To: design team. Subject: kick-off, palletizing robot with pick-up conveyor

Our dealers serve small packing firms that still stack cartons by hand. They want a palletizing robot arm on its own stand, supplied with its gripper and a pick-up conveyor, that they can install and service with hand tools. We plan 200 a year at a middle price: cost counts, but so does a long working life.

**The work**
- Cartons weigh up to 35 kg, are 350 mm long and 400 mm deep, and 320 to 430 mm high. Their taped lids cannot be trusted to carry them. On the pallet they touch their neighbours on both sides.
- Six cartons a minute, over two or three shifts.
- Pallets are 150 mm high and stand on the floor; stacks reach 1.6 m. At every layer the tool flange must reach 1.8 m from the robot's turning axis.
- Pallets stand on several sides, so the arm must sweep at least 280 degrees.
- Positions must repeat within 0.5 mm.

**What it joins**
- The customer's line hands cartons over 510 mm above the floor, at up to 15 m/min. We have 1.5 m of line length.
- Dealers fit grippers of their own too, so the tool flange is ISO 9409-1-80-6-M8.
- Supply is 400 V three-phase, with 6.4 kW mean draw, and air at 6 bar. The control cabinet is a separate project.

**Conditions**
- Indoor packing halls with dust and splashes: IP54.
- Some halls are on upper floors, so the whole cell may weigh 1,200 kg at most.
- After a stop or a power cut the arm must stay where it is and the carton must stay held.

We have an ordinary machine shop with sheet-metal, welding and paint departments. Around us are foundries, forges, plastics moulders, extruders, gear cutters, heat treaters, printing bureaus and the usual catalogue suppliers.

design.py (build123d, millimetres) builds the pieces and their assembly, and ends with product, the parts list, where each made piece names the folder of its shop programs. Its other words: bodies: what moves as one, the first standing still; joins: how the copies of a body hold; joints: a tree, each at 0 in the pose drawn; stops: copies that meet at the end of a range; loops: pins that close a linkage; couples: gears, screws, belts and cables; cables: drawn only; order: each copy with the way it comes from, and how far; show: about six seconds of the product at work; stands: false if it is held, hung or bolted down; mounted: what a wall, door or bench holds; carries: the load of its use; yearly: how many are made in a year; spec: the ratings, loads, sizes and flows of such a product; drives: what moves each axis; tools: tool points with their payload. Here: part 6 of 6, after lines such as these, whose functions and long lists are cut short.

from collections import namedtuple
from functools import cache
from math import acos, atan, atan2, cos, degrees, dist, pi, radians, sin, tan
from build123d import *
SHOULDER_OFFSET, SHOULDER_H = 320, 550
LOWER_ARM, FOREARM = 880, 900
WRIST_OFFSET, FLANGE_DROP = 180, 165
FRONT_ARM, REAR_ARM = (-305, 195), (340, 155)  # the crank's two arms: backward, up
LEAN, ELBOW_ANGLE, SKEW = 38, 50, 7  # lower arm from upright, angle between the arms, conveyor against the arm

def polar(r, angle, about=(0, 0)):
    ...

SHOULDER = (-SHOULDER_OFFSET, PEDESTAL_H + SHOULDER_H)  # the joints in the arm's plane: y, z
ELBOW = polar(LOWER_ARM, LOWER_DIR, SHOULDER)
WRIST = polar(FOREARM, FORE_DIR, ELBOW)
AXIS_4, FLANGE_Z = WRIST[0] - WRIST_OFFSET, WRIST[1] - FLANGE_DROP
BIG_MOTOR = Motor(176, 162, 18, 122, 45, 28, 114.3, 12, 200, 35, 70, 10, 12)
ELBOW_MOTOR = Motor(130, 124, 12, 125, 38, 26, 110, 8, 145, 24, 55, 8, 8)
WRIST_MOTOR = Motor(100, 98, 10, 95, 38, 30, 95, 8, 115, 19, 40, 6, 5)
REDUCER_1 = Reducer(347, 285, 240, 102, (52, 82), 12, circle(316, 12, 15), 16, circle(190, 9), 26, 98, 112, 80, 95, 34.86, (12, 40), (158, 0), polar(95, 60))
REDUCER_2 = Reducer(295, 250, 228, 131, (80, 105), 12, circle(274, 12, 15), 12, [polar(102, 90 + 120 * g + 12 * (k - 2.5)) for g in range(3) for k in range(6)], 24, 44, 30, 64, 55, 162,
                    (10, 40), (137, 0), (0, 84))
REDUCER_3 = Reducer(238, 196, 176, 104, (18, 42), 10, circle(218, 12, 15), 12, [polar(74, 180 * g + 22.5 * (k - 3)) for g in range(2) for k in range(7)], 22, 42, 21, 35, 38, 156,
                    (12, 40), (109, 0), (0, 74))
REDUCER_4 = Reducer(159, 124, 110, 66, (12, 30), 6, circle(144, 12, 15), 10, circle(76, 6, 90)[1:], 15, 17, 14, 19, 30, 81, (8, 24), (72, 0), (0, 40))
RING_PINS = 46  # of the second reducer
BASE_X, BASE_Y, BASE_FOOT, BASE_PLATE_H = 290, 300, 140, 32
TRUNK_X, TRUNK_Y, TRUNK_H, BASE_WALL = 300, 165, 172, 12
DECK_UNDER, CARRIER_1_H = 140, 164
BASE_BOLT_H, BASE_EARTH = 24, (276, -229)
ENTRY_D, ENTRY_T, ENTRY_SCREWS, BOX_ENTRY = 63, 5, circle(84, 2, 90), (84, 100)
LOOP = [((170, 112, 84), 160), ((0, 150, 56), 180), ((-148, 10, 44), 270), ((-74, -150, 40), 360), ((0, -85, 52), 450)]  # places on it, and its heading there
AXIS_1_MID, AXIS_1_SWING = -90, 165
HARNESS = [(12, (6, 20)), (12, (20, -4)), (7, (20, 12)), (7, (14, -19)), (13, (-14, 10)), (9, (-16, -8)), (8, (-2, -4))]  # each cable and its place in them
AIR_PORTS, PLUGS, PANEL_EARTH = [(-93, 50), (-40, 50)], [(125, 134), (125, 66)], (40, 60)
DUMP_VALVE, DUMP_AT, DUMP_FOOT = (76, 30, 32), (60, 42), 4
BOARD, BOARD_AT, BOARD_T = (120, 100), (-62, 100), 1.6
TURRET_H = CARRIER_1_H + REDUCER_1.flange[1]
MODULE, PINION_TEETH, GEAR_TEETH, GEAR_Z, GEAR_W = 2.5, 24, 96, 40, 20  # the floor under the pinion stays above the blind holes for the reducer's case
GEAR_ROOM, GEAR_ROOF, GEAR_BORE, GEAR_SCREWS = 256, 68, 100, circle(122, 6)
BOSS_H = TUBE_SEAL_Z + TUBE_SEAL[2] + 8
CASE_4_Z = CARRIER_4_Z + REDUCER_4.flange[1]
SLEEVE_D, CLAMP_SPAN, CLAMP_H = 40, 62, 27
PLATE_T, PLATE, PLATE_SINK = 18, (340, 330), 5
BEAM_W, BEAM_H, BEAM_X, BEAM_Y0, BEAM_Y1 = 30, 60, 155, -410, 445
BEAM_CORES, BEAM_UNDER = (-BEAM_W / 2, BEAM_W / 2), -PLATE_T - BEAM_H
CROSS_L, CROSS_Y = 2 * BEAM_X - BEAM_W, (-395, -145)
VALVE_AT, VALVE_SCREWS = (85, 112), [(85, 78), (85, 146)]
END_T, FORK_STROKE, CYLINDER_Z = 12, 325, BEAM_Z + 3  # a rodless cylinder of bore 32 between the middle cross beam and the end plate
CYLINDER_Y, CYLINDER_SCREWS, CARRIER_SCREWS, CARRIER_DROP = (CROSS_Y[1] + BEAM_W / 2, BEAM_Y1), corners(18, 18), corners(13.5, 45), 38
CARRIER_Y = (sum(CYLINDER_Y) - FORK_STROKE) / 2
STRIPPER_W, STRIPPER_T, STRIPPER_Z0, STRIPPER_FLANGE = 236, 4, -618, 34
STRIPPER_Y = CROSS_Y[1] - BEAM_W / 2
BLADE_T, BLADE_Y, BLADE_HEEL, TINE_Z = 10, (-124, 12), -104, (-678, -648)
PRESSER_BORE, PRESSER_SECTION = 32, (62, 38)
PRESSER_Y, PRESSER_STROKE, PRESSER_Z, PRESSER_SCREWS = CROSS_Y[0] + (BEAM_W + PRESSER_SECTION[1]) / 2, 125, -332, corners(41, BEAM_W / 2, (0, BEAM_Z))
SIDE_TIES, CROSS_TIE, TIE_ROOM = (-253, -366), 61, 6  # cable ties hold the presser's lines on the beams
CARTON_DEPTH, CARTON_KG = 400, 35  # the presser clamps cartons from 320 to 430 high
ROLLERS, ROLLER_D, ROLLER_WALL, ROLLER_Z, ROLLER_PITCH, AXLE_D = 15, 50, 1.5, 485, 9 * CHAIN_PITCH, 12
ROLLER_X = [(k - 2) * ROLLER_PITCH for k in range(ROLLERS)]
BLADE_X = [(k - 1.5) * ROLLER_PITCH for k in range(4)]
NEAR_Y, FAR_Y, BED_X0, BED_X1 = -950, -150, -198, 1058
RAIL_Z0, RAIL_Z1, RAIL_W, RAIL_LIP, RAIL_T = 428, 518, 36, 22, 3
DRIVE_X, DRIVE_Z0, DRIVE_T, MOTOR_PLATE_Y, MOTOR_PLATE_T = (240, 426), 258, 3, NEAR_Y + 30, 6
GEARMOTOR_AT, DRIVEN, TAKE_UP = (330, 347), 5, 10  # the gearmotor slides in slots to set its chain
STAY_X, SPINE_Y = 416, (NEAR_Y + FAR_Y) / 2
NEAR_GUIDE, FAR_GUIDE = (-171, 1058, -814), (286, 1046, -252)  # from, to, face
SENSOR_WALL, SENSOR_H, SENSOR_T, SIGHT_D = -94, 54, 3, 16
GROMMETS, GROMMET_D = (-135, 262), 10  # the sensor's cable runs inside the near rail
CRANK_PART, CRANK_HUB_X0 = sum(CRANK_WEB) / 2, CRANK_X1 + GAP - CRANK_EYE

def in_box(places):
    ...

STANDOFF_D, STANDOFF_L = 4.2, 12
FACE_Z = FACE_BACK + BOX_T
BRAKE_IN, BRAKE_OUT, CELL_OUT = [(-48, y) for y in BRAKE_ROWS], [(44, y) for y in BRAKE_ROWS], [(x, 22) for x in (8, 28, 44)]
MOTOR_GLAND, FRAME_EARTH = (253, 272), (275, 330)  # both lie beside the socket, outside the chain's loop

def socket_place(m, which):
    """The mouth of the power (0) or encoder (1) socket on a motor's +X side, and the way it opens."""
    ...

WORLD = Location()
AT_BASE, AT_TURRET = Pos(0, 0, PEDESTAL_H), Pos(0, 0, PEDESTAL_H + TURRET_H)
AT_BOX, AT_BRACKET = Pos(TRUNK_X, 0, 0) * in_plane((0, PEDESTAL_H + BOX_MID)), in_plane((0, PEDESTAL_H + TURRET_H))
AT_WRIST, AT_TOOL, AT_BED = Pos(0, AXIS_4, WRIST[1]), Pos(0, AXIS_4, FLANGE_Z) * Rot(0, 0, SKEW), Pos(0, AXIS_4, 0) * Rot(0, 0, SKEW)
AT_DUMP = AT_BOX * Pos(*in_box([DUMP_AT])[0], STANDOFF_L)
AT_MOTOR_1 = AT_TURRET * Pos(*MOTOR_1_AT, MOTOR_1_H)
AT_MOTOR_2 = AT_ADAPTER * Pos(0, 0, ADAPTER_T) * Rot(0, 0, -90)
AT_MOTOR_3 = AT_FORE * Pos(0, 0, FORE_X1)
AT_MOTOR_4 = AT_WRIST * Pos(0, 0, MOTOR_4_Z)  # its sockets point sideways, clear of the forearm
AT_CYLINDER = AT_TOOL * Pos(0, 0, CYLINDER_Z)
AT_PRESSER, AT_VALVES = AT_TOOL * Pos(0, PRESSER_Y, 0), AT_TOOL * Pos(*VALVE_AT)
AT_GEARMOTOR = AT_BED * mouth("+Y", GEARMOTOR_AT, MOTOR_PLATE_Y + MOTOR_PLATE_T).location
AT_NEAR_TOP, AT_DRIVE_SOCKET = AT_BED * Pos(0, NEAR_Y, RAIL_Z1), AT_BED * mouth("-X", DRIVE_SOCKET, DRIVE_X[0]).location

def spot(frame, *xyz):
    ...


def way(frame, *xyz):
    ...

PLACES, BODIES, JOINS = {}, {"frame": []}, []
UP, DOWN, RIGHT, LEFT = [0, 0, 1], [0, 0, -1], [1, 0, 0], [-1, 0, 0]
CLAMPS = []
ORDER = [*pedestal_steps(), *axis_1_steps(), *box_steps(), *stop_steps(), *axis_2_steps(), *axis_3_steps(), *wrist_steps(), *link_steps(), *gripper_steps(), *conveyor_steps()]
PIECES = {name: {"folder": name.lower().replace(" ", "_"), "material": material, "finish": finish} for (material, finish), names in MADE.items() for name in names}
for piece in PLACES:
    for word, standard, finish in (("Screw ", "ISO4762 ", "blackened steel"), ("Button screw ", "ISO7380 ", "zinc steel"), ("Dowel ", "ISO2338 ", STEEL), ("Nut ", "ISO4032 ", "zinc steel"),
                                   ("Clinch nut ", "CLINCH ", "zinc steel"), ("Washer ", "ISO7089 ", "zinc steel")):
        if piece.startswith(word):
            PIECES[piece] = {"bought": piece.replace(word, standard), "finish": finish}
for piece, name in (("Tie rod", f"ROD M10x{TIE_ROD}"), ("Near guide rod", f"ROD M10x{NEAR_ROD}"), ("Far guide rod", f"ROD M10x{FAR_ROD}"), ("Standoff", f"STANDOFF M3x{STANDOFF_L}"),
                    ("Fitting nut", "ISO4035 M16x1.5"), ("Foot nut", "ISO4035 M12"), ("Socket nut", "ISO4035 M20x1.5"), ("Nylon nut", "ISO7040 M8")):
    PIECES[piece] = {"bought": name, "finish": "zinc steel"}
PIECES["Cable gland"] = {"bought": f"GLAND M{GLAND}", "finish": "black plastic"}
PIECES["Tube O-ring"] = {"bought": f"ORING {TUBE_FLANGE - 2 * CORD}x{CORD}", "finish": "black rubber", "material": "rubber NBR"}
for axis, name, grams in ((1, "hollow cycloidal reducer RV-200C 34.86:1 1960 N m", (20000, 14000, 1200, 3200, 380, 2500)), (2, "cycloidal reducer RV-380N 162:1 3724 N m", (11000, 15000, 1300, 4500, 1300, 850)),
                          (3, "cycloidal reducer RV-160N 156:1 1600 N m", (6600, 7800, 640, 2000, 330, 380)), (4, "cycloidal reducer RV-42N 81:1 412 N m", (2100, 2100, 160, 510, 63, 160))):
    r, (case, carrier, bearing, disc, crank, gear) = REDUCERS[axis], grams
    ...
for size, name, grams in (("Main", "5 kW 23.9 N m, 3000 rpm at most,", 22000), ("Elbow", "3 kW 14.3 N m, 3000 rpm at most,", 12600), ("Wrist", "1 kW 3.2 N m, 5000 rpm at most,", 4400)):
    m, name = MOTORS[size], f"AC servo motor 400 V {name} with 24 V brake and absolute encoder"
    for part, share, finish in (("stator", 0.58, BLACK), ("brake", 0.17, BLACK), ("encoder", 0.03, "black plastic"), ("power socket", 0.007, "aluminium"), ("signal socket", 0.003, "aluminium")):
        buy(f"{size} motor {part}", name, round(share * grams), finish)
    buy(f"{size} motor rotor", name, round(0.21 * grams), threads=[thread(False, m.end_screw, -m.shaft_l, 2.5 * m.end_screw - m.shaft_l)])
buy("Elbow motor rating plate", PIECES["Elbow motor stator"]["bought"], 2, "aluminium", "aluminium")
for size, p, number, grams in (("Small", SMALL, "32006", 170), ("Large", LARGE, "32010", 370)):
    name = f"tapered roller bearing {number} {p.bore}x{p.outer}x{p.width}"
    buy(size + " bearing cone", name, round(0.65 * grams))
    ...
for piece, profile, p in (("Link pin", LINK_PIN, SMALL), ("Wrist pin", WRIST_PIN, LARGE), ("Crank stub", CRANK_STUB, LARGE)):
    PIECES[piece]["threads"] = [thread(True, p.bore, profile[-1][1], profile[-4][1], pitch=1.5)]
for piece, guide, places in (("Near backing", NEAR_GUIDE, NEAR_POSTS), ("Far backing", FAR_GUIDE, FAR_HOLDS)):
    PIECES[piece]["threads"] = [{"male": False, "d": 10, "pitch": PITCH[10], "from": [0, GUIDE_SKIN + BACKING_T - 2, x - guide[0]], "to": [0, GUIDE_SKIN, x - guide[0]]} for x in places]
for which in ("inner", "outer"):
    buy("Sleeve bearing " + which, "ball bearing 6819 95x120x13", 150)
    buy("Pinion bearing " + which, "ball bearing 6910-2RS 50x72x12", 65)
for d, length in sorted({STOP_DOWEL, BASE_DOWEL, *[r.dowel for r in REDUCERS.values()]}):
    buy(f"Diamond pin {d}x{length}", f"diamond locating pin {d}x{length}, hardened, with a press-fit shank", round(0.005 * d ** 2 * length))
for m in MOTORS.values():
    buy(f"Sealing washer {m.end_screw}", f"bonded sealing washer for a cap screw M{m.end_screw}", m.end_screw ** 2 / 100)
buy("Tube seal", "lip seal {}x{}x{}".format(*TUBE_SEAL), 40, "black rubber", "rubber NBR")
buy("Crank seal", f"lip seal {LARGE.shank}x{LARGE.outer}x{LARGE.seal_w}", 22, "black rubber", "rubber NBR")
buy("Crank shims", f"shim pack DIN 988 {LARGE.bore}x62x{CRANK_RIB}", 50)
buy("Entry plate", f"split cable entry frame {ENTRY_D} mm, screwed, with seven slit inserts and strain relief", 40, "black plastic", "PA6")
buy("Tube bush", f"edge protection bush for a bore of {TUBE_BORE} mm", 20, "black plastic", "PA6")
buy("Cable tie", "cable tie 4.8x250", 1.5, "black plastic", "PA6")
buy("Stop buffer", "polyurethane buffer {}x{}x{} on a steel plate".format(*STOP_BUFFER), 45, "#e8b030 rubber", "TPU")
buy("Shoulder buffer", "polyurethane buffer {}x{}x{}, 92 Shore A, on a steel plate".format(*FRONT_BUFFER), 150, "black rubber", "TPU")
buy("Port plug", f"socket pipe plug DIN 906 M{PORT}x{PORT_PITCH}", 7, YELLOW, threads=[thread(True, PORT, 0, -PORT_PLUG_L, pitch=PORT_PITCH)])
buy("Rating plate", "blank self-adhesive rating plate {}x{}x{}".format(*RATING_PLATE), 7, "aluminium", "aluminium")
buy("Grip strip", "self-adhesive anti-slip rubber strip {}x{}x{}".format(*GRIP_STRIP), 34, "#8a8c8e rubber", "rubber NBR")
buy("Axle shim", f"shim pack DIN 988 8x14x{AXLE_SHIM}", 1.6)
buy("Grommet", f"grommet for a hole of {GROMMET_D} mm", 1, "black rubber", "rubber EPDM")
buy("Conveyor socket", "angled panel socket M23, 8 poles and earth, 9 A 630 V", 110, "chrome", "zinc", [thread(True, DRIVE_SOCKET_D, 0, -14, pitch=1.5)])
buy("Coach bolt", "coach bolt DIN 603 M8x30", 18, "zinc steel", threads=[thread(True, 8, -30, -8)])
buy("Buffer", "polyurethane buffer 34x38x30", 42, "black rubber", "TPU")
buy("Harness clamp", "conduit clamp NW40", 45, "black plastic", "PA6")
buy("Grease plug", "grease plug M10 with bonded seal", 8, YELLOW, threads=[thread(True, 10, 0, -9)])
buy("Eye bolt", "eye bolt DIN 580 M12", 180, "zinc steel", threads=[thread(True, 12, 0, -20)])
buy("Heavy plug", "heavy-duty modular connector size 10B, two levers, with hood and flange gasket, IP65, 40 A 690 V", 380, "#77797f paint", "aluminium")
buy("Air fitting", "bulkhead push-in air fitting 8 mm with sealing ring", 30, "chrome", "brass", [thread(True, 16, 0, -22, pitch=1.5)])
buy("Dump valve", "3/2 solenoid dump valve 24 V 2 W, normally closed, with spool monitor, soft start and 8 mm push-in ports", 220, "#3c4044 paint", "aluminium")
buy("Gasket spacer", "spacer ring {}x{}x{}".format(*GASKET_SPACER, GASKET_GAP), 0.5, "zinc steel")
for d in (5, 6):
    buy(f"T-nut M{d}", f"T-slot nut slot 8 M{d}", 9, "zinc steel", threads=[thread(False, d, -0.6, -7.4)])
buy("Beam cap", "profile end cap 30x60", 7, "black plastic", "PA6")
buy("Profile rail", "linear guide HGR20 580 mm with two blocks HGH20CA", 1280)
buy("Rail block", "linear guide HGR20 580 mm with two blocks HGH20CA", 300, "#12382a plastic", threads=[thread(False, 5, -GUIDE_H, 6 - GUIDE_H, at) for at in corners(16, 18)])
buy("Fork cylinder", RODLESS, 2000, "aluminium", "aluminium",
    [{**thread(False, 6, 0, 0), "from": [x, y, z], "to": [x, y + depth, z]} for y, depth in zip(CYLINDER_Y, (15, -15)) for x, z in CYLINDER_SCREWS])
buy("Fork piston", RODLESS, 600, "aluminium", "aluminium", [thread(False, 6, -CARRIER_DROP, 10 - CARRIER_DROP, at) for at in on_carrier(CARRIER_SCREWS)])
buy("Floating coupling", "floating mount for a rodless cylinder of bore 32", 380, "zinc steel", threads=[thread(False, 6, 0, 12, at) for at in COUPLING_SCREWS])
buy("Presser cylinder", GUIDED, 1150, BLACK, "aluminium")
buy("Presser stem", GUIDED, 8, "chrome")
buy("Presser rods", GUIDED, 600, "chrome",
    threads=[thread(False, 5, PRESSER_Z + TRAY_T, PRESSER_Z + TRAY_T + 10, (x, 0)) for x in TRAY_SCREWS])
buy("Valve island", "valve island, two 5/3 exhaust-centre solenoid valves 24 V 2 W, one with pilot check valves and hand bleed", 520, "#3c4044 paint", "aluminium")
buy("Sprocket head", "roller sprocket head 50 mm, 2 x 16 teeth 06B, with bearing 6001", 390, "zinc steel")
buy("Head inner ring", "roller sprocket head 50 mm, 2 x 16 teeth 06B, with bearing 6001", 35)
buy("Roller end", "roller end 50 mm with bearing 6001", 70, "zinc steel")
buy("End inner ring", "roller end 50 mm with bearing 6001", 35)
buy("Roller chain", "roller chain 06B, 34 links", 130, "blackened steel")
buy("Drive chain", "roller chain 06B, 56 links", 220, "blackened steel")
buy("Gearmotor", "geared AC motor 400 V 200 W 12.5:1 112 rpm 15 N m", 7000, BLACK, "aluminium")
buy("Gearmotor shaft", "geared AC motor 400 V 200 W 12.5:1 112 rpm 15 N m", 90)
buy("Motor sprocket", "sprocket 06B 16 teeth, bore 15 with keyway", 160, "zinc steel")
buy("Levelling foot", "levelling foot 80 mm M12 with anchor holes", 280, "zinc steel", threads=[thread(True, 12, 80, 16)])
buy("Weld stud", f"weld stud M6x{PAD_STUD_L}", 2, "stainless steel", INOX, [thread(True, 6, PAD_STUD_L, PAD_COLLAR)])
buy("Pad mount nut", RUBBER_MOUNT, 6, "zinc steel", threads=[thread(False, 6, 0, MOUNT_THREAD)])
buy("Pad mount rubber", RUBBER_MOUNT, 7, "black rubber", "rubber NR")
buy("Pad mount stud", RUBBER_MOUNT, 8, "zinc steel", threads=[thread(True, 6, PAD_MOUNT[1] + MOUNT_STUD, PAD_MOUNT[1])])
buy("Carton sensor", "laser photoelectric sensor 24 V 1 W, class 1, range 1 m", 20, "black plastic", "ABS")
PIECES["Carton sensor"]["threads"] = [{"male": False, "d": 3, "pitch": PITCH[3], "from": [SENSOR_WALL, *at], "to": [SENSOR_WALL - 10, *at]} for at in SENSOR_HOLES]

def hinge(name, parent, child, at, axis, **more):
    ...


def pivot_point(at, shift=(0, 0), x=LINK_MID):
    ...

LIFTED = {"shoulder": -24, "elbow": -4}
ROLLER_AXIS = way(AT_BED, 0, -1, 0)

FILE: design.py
# The controller keeps the ranges. Buffers lie up to 7 degrees beyond them, at both ends of axis 1 and the shoulder and at the elbow's folded end.
# It also keeps the elbow's angle less the lean between -27 and 103 degrees, 20 or more from where the front parallelogram lies flat; the front link's buffer stops the elbow at -28, the forearm's at 108.
# While the forearm points above level it keeps axis 4 within 150 degrees of straight ahead. Here each axis has its own range
JOINTS = [
    hinge("axis 1", "frame", "turret", spot(AT_TURRET, 0, 0, -30), UP, range=[AXIS_1_MID - AXIS_1_SWING, AXIS_1_MID + AXIS_1_SWING], after=LIFTED),
    hinge("shoulder", "turret", "lower arm", pivot_point(SHOULDER, x=0), RIGHT, range=[-35 - LEAN, 85 - LEAN], after={"elbow": 15}),
    hinge("elbow", "lower arm", "forearm", pivot_point(ELBOW, x=0), LEFT, range=[35 - ELBOW_ANGLE, 160 - ELBOW_ANGLE], after={"shoulder": 22}),
    hinge("crank pivot", "lower arm", "crank", pivot_point(ELBOW, x=CRANK_PART), RIGHT),
    hinge("rear link pivot", "turret", "rear link", pivot_point(SHOULDER, REAR_ARM), RIGHT),
    hinge("wrist pivot", "forearm", "wrist", pivot_point(WRIST, x=40), RIGHT),
    hinge("front link pivot", "crank", "front link", pivot_point(ELBOW, FRONT_ARM), RIGHT),
    hinge("axis 4", "wrist", "hand", spot(AT_WRIST, 0, 0, CASE_4_Z), UP, range=[-360 - SKEW, 360 - SKEW], after=LIFTED),
    hinge("centre gear", "turret", "centre gear", spot(AT_TURRET, 0, 0, GEAR_ROOF), UP),
    *[hinge(f"rotor {k + 1}", body, f"rotor {k + 1}", spot(at, 0, 0, 10), way(at, 0, 0, 1))
      for k, (body, at) in enumerate((("turret", AT_MOTOR_1), ("turret", AT_MOTOR_2), ("forearm", AT_MOTOR_3), ("wrist", AT_MOTOR_4)))],
    *[hinge(f"crankshaft {k + 1}", "turret", f"crankshaft {k + 1}", spot(at, 0, 0, 40), RIGHT) for k, at in enumerate(PLACES["Reducer 2 crankshaft"])],
    {"name": "fork", "type": "slide", "on": "hand", "moves": "fork", "at": spot(AT_TOOL, 0, -110, BEAM_UNDER), "axis": way(AT_TOOL, 0, 1, 0), "range": [0, FORK_STROKE]},
    {"name": "presser", "type": "slide", "on": "hand", "moves": "presser", "at": spot(AT_PRESSER, 0, 0, -60), "axis": UP, "range": [0, PRESSER_STROKE]},
    hinge("conveyor", "frame", "gearmotor shaft", spot(AT_GEARMOTOR, 0, 0, 10), ROLLER_AXIS),
    *[hinge(f"roller {k + 1}", "frame", f"roller {k + 1}", spot(AT_BED, x, SPINE_Y, ROLLER_Z), ROLLER_AXIS) for k, x in enumerate(ROLLER_X)],
]


def chain_couple(follows, drive, k):
    belt = "Drive chain-1" if k == DRIVEN else f"Roller chain-{k + (k < DRIVEN)}"
    return {"follows": f"roller {follows + 1}", "drive": "conveyor" if drive is None else f"roller {drive + 1}",
            "between": [f"Sprocket head-{follows + 1}", "Motor sprocket-1" if drive is None else f"Sprocket head-{drive + 1}"], "belt": belt}


COUPLES = [
    {"follows": "centre gear", "drive": "axis 1", "ratio": -REDUCER_1.ratio, "between": ["Reducer 1 input sleeve-1", "Reducer 1 crankshaft-1"], "unit": True},
    {"follows": "rotor 1", "drive": "centre gear", "ratio": -GEAR_TEETH / PINION_TEETH, "between": ["Pinion-1", "Centre gear-1"]},
    *[{"follows": f"crankshaft {k}", "drive": "shoulder", "ratio": RING_PINS, "between": [f"Reducer 2 crankshaft-{k}", "Reducer 2 case-1"], "unit": True} for k in (1, 2, 3)],
    *[{"follows": f"rotor {k}", "drive": joint, "ratio": ratio, "between": [f"Reducer {k} input gear-1", f"Reducer {k} crankshaft-1"], "unit": True}
      for k, joint, ratio in ((2, "crankshaft 1", (1 - REDUCER_2.ratio) / RING_PINS), (3, "elbow", REDUCER_3.ratio), (4, "axis 4", REDUCER_4.ratio))],
    chain_couple(DRIVEN, None, DRIVEN), chain_couple(DRIVEN + 1, None, DRIVEN),
    *[chain_couple(k, k + 1, k) for k in range(DRIVEN - 1, -1, -1)], *[chain_couple(k + 1, k, k) for k in range(DRIVEN + 1, ROLLERS - 1)],
]


def via(body, frame, at, heading=None):
    return [body, spot(frame, *at), way(frame, *heading)] if heading else [body, spot(frame, *at)]


def cable(d, finish, *through):
    return {"d": d, "finish": finish, "through": list(through)}


def socket(body, frame, motor, which):
    at, opens = socket_place(motor, which)
    return via(body, frame, at, [-v for v in opens])


def contact(plug, a, b):
    return (TRUNK_X + FACE_Z - 14, PLUGS[plug][0] + a, PLUGS[plug][1] + b)


DUMP_OUT = (TRUNK_X + STANDOFF_L + 26, DUMP_AT[0] + 6, DUMP_AT[1] + DUMP_VALVE[1] / 2)
LANE_ENDS = [contact(0, -6, -9), contact(0, -22, 5), contact(1, -22, 6), contact(1, -22, -6), contact(0, -20, -9), contact(1, -10, 0), DUMP_OUT]


def lane(k, finish, *rest):
    """Cable k of the harness: from its plug or valve through the box's entry frame, round the loop, up the tube, and on."""
    d, (a, b) = HARNESS[k]
    y, z = BOX_ENTRY[0] + b, BOX_ENTRY[1] + a
    entry = [via("frame", AT_BASE, LANE_ENDS[k], UP if finish == AIR else LEFT), *[via("frame", AT_BASE, (TRUNK_X + x, y, z), LEFT) for x in (9, -12)]]
    loop = [via("frame", AT_BASE * Pos(*at) * Rot(0, 0, heading), (0, -b, a), RIGHT) for at, heading in LOOP]
    tube = [via("frame", AT_BASE * Rot(0, 0, share * AXIS_1_MID), (a, b, h), UP) for share, h in ((1, CARRIER_1_H - 14), (0.5, TURRET_H))]
    return cable(d, finish, *entry, *loop, *tube, *[via("turret", AT_TURRET, (a, b, BOSS_H + h), UP) for h in (-8, 10)], *rest)


def board_lead(k, d, at):
    """The brake or battery pair of cable k: it leaves the jacket behind the plug, and runs on to its socket on the board."""
    x, y, z = LANE_ENDS[k]
    return cable(d, SIGNAL, via("frame", AT_BOARD, (*at, 6), UP), via("frame", AT_BOARD, (at[0] + 28, at[1], 34)), via("frame", AT_BASE, (x - 3, y, z)))


def through_clamp(body, k, sign):
    return [via(body, CLAMPS[k], (sign * x, 0, CLAMP_H), (sign, 0, 0)) for x in (-16, 16)]


def presser_line(d, finish, port, aside, *rest):
    """From the valves along the side beam, under its ties."""
    tied = [via("hand", AT_TOOL, (BEAM_X + aside, y, d / 2 - PLATE_T), (0, -1, 0)) for y in SIDE_TIES]
    return cable(d, finish, via("hand", AT_VALVES, (port, -26, 14), (0, -1, 0)), via("hand", AT_TOOL, (128 + 1.5 * aside, -140, 9)), *tied, *rest)


def into_sleeve(side, up):
    return via("turret", CLAMPS[0], (16, side, CLAMP_H + up), LEFT)


POWER, SIGNAL, AIR, SLEEVE, EARTH = "#d8641c rubber", "black rubber", "#4a58d8 plastic", "#e4e4e6 fabric", "#c8c850 plastic"
SLEEVE_END, AT_BOARD = (120, -1235, 1345), AT_BOX * Pos(*in_box([BOARD_AT])[0], STANDOFF_L + BOARD_T)
# The cabinet is left out; it holds the isolator, the breakers, four servo drives with overload trips, the 24 V supply and the stop circuit, whose two contactors cut the drives' 400 V and the 24 V of brakes and valves.
# So is the cell's fence, whose gate switch and light curtain lie in that circuit.
# Rails: 400 V 3~ 25 A from the cabinet's drives on the upper plug; four switched pairs of 24 V 5 A for the brakes, 24 V 1 A behind the contactors for the valves, 24 V 0.2 A for switches, and 5 V 1 A for the encoders, on the lower plug;
#        3.6 V from the cell on the brake board for the encoders' turn counters; air at 6 bar on the inner fitting (the outer one is the exhaust); 400 V 0.6 A and 24 V 0.1 A on the conveyor's socket.
# Motors 1 and 2: drives of 14 A (35 A peak), a cable 4G2.5 + 2 x 0.75 for winding and brake (1.1 A) and an encoder cable each.
# Motors 3 and 4: drives of 9 A (24 A peak) and 3 A (9 A peak), brakes of 0.8 and 0.5 A, by one power and one signal trunk in the sleeve, which also holds the air line.
# Brakes: the contactors feed their 24 V. Each has a relay in the cabinet that switches both its poles, its own fuse of 2 A on the board and its own pair in its motor's cable.
#        The four lines share no track: a brake that is off is dead in both leads, and a lead chafed to earth cannot open it. A third lead reads each line's feed back.
#        Without drive power, the cabinet's release buttons open them one at a time. The cell feeds all three encoder cables, and shares no lead with the brakes.
# Air: the stop circuit holds the dump valve in the connector box open and reads its spool, by a lead of its own. On a stop it shuts the supply and empties the line, and both valves fall to their middle:
#        the fork is vented at both ends and can be pushed by hand; pilot checks halt the presser and keep a carton clamped until their hand bleed is pressed.
# Valves and reed switches: the cabinet's I/O board, by the signal trunk. Gearmotor: the cabinet's inverter, with its overload trip, behind the contactors. Carton sensor: an input of the I/O board.
# Each motor is earthed by its cable; panel, base and conveyor frame have earth screws of their own.
CABLES = [
    lane(0, POWER, via("turret", AT_TURRET, (62, 44, 150)), via("turret", AT_TURRET, (104, 112, 165)), socket("turret", AT_MOTOR_1, BIG_MOTOR, 0)),
    lane(1, POWER, via("turret", AT_TURRET, (70, -40, 158)), via("turret", AT_TURRET, (165, -170, 112)), via("turret", AT_TURRET, (182, -268, 118)),
         via("turret", AT_TURRET, (160, -318, 168)), socket("turret", AT_MOTOR_2, BIG_MOTOR, 0)),
    lane(2, SIGNAL, via("turret", AT_TURRET, (80, 36, 160)), via("turret", AT_TURRET, (138, 120, 290)), via("turret", AT_TURRET, (140, 146, 372)),
         socket("turret", AT_MOTOR_1, BIG_MOTOR, 1)),
    lane(3, SIGNAL, via("turret", AT_TURRET, (56, -52, 138)), via("turret", AT_TURRET, (190, -180, 104)), via("turret", AT_TURRET, (310, -296, 140)),
         socket("turret", AT_MOTOR_2, BIG_MOTOR, 1)),
    lane(4, POWER, via("turret", AT_TURRET, (-56, -32, 150)), into_sleeve(-8, 0)),
    lane(5, SIGNAL, via("turret", AT_TURRET, (-50, -42, 136)), into_sleeve(7, -6)),
    lane(6, AIR, via("turret", AT_TURRET, (-40, -42, 152)), into_sleeve(7, 7)),
    # 900 mm of sleeve bow out between the lower arm's clamp and the crank's; at full lean its bends need 825
    cable(SLEEVE_D, SLEEVE, *through_clamp("turret", 0, -1), via("turret", WORLD, (-235, -205, 1290)), via("lower arm", WORLD, (-325, -330, 1310)), via("lower arm", WORLD, (-290, -420, 1560)),
          *through_clamp("lower arm", 1, 1), via("lower arm", WORLD, (-390, -660, 2028)), via("lower arm", WORLD, (-384, -784, 2110)), via("crank", WORLD, (-283, -998, 2183)), *through_clamp("crank", 5, 1),
          via("crank", WORLD, (-138, -1042, 2500)), via("crank", WORLD, (22, -1087, 2503)), via("forearm", WORLD, (128, -1145, 2403)), via("forearm", WORLD, (147, -1147, 2233)),
          *through_clamp("forearm", 2, 1), via("forearm", WORLD, (124, -912, 1915)), *through_clamp("forearm", 3, 1), via("forearm", WORLD, (122, -950, 1620)),
          via("forearm", WORLD, (172, -905, 1440)), via("wrist", WORLD, (176, -985, 1316)), *through_clamp("wrist", 4, -1), via("wrist", WORLD, SLEEVE_END)),
    cable(10, POWER, via("forearm", CLAMPS[2], (-30, 0, CLAMP_H)), via("forearm", WORLD, (112, -925, 2078)), socket("forearm", AT_MOTOR_3, ELBOW_MOTOR, 0)),
    cable(7, SIGNAL, via("forearm", CLAMPS[2], (-24, 0, CLAMP_H + 8)), via("forearm", WORLD, (175, -925, 2045)), via("forearm", WORLD, (250, -892, 2060)), socket("forearm", AT_MOTOR_3, ELBOW_MOTOR, 1)),
    cable(8, POWER, via("wrist", CLAMPS[4], (48, 8, CLAMP_H + 8)), via("wrist", AT_WRIST, (142, 96, 32)), via("wrist", AT_WRIST, (134, 36, 58)), socket("wrist", AT_MOTOR_4, WRIST_MOTOR, 0)),
    cable(7, SIGNAL, via("wrist", CLAMPS[4], (56, 8, CLAMP_H + 12)), via("wrist", AT_WRIST, (142, 100, 48)), via("wrist", AT_WRIST, (126, 34, 108)), socket("wrist", AT_MOTOR_4, WRIST_MOTOR, 1)),
    # air and signals to the valves, with a loop of slack that winds round the wrist's neck for one turn each way
    *[cable(d, finish, via("wrist", WORLD, SLEEVE_END), via("wrist", AT_WRIST, (122 + k, -62 - k, 0)), via("wrist", AT_WRIST, (112 + k, -84 - k, -85)), via("hand", AT_TOOL, (120, -230, 22 + k)),
            via("hand", AT_TOOL, (200, -240, 2 + k)), via("hand", AT_TOOL, (235, -90, k - 22)), via("hand", AT_TOOL, (240, 55, 4 + k)), via("hand", AT_TOOL, (200, 98 + 2 * k, 42)),
            via("hand", AT_VALVES, (48, k * 2 - 12, 42), LEFT)) for d, finish, k in ((8, AIR, 0), (6, SIGNAL, 12))],
    *[cable(d, finish, via("hand", AT_VALVES, (-28, y, 14), LEFT), via("hand", AT_TOOL, (38, VALVE_AT[1] + y + 4, -12), DOWN), via("hand", AT_TOOL, (52, VALVE_AT[1] + 40 * s, CYLINDER_Z + z)),
            via("hand", AT_CYLINDER, (56, end - 40 * s, z)), via("hand", AT_CYLINDER, (face, end, z), LEFT))
      for d, finish, y, s, end, face, z in ((6, AIR, 20, 1, CYLINDER_Y[1] - 12, 26, 0), (6, AIR, 2, -1, CYLINDER_Y[0] + 12, 26, 0),
                                            (3, SIGNAL, 14, 1, CARRIER_Y + FORK_STROKE, 22, -10), (3, SIGNAL, 8, -1, CARRIER_Y, 22, -10))],
    *[presser_line(6, AIR, port, aside, via("hand", AT_TOOL, (118, -408, z / 2 - 4)), via("hand", AT_PRESSER, (31, 0, z), LEFT)) for port, aside, z in ((-18, -7, 66), (0, 0, 4))],
    presser_line(3, SIGNAL, 18, 7, via("hand", AT_TOOL, (CROSS_TIE, CROSS_Y[0] - 8, 1.5 - PLATE_T), LEFT), via("hand", AT_TOOL, (22, CROSS_Y[0] - 12, 12), UP),
                 via("hand", AT_PRESSER, (20, -PRESSER_SECTION[1] / 2, 36), (0, 1, 0))),
    *[cable(4, SIGNAL, via("frame", AT_BASE, contact(1, 10, 12 - 8 * k), LEFT), via("frame", AT_BOARD, (140, y / 2 - 16, 42), LEFT), via("frame", AT_BOARD, (x + 36, y - 4, 42), LEFT),
            via("frame", AT_BOARD, (x, y, 6), DOWN)) for k, (x, y) in enumerate(BRAKE_IN)],
    # the dump valve's inlet, its exhaust and its lead
    cable(8, AIR, via("frame", AT_BASE, (TRUNK_X + FACE_Z - 22, *AIR_PORTS[1]), LEFT), via("frame", AT_DUMP, (-66, 7, 14), RIGHT), via("frame", AT_DUMP, (-DUMP_VALVE[0] / 2, 7, 14), RIGHT)),
    cable(8, AIR, via("frame", AT_BASE, (TRUNK_X + FACE_Z - 22, *AIR_PORTS[0]), LEFT), via("frame", AT_DUMP, (-116, -7, 14), RIGHT), via("frame", AT_DUMP, (-DUMP_VALVE[0] / 2, -7, 14), RIGHT)),
    cable(5, SIGNAL, via("frame", AT_BASE, contact(1, 22, -8), LEFT), via("frame", AT_DUMP, (DUMP_VALVE[0] / 2, 0, 18), LEFT)),
    *[board_lead(k, 4, at) for k, at in zip((0, 1, 4, 4), BRAKE_OUT)],
    *[board_lead(k, 3, at) for k, at in zip((2, 3, 5), CELL_OUT)],
    cable(4, EARTH, via("frame", AT_BASE, contact(0, -28, -14), LEFT), via("frame", AT_BASE, (350, 66, 88)), via("frame", AT_BOX, (*in_box([PANEL_EARTH])[0], FACE_Z - 9), (0, 0, 1))),
    cable(5, EARTH, via("frame", AT_BOX, (*in_box([PANEL_EARTH])[0], FACE_Z + 5)), via("frame", AT_BASE, (418, -20, 28)), via("frame", AT_BASE, (410, -170, 6)),
          via("frame", AT_BASE, (330, -222, 38)), via("frame", AT_BASE, (*BASE_EARTH, BASE_PLATE_H + 5))),
    cable(7, SIGNAL, via("frame", AT_DRIVE_SOCKET, (3, 3, -14), (0, 0, -1)), via("frame", AT_BED, (270, NEAR_Y - 2, 278)),
          *[via("frame", AT_BED, (MOTOR_GLAND[0], MOTOR_PLATE_Y + y, MOTOR_GLAND[1]), (0, 1, 0)) for y in (-4, 30)], via("frame", AT_BED, (250, NEAR_Y + 150, 276)),
          via("frame", AT_GEARMOTOR, (-72, 34, 136), (0, -1, 0))),
    cable(3, EARTH, via("frame", AT_DRIVE_SOCKET, (3, -4, -14), (0, 0, -1)), via("frame", AT_BED, (FRAME_EARTH[0], MOTOR_PLATE_Y - 3, FRAME_EARTH[1] - 5), way(AT_BED, 0, 1, 2))),
    cable(4, SIGNAL, via("frame", AT_NEAR_TOP, (SENSOR_WALL - 12, -RAIL_W / 2, 26), LEFT), *[via("frame", AT_NEAR_TOP, (GROMMETS[0], -RAIL_W / 2, z), DOWN) for z in (4, -10)],
          *[via("frame", AT_NEAR_TOP, (x, -RAIL_W / 2, -62), RIGHT) for x in (GROMMETS[0] + 40, GROMMETS[1] - 30)],
          *[via("frame", AT_BED, (GROMMETS[1], NEAR_Y - RAIL_W / 2, z), DOWN) for z in (RAIL_Z0 + 8, 340)], via("frame", AT_DRIVE_SOCKET, (-4, -3, -14), (0, 0, 1))),
]


def shifted(forward=0, up=0):
    """The four axes with the gripper moved along its tines and upward from where it is drawn."""
    x, y = polar(forward, SKEW - 90, (0, AXIS_4))
    turn, out, high = degrees(atan2(x, -y)), dist((x, y), (0, 0)) - WRIST_OFFSET - SHOULDER_OFFSET, WRIST[1] + up - SHOULDER[1]
    span = dist((out, high), (0, 0))
    corner = lambda a, b, c: degrees(acos((a * a + b * b - c * c) / (2 * a * b)))
    lean = 90 - degrees(atan2(high, out)) - corner(LOWER_ARM, span, FOREARM)
    angles = {"axis 1": turn, "shoulder": lean - LEAN, "elbow": corner(LOWER_ARM, FOREARM, span) - ELBOW_ANGLE, "axis 4": -turn}
    return {name: round(angle, 2) for name, angle in angles.items()}


# Wherever the carton lies in the lane, the stripper pushes it up to the near guide, and so right onto the tines
ADVANCE = STRIPPER_Y - STRIPPER_T - (NEAR_GUIDE[2] + CARTON_DEPTH + 2)

product = {
    "name": "Four-axis palletizing robot with pedestal, fork gripper and pick-up conveyor",
    "yearly": 200,
    "pieces": PIECES,
    "bodies": BODIES,
    "joins": JOINS,
    "joints": JOINTS,
    "stops": [{"joint": "fork", "at": at, "between": ["Fork piston-1", "Fork cylinder-1"]} for at in (0, FORK_STROKE)]
             + [{"joint": "presser", "at": at, "between": ["Presser rods-1", "Presser cylinder-1"]} for at in (0, PRESSER_STROKE)],
    "loops": [{"between": ["rear link", "crank"], "at": pivot_point(ELBOW, REAR_ARM), "axis": RIGHT},
              {"between": ["front link", "wrist"], "at": pivot_point(WRIST, FRONT_ARM), "axis": RIGHT}],
    "couples": COUPLES,
    # rated: motor torque x ratio x 0.8, or the reducer's own rating where that is lower; the cylinders work at 6 bar
    "drives": [{"joint": "axis 1", "by": ["Main motor stator-1", "Main motor rotor-1"], "rated": 1960, "peak": 4900, "speed": 128, "brake": True},
               {"joint": "shoulder", "by": ["Main motor stator-2", "Main motor rotor-2"], "rated": 3070, "peak": 7690, "speed": 110, "brake": True},
               {"joint": "elbow", "by": ["Elbow motor stator-1", "Elbow motor rotor-1"], "rated": 1600, "peak": 4000, "speed": 115, "brake": True},
               {"joint": "axis 4", "by": ["Wrist motor stator-1", "Wrist motor rotor-1"], "rated": 205, "peak": 620, "speed": 300, "brake": True},
               {"joint": "fork", "by": ["Fork cylinder-1", "Fork piston-1"], "rated": 420, "peak": 420, "speed": 600},
               {"joint": "presser", "by": ["Presser cylinder-1", "Presser rods-1"], "rated": 410, "peak": 480, "speed": 300},
               {"joint": "conveyor", "by": ["Gearmotor-1", "Gearmotor shaft-1"], "rated": 15, "peak": 28, "speed": 672}],
    "tools": [{"on": "Fork blade-2", "at": spot(AT_TOOL, 0, STRIPPER_Y - CARTON_DEPTH / 2, TINE_Z[1]), "payload_kg": CARTON_KG}],  # with the gripper, about 70 kg hang on the flange
    "carries": [{"on": [f"Fork blade-{k + 1}" for k in range(len(BLADE_X))], "newtons": 10 * CARTON_KG}],
    "cables": CABLES,
    "order": ORDER,
    "show": [{"move": {"presser": PRESSER_STROKE, "conveyor": 450}, "seconds": 0.7},
             *[{"move": shifted(ADVANCE * k / 3), "seconds": 0.25} for k in (1, 2, 3)],
             {"move": {"presser": 0}, "seconds": 0.4},
             {"move": shifted(ADVANCE, 120), "seconds": 0.3},
             {"move": {"shoulder": -42, "elbow": 22}, "seconds": 0.6},
             {"move": {"axis 1": -130, "axis 4": 90, "shoulder": -22, "elbow": 52}, "seconds": 1.7},
             {"move": {"shoulder": 14, "elbow": 44}, "seconds": 0.6},
             {"move": {"presser": PRESSER_STROKE, "fork": FORK_STROKE}, "seconds": 0.6},
             {"move": {"shoulder": -36, "elbow": 24}, "seconds": 0.6},
             {"move": {**shifted(0, 200), "fork": 0}, "seconds": 1.7},
             {"move": shifted(), "seconds": 0.5}],
    "stands": False,
    "mounted": ["Pedestal foot-1", *[f"Levelling foot-{k + 1}" for k in range(4)]],  # anchored to the floor
    "spec": {"grams": 1045000, "volts": 400, "watts": 6400, "ip": 54, "mates": [["Tool flange-1", "PCD 80"]]},
}
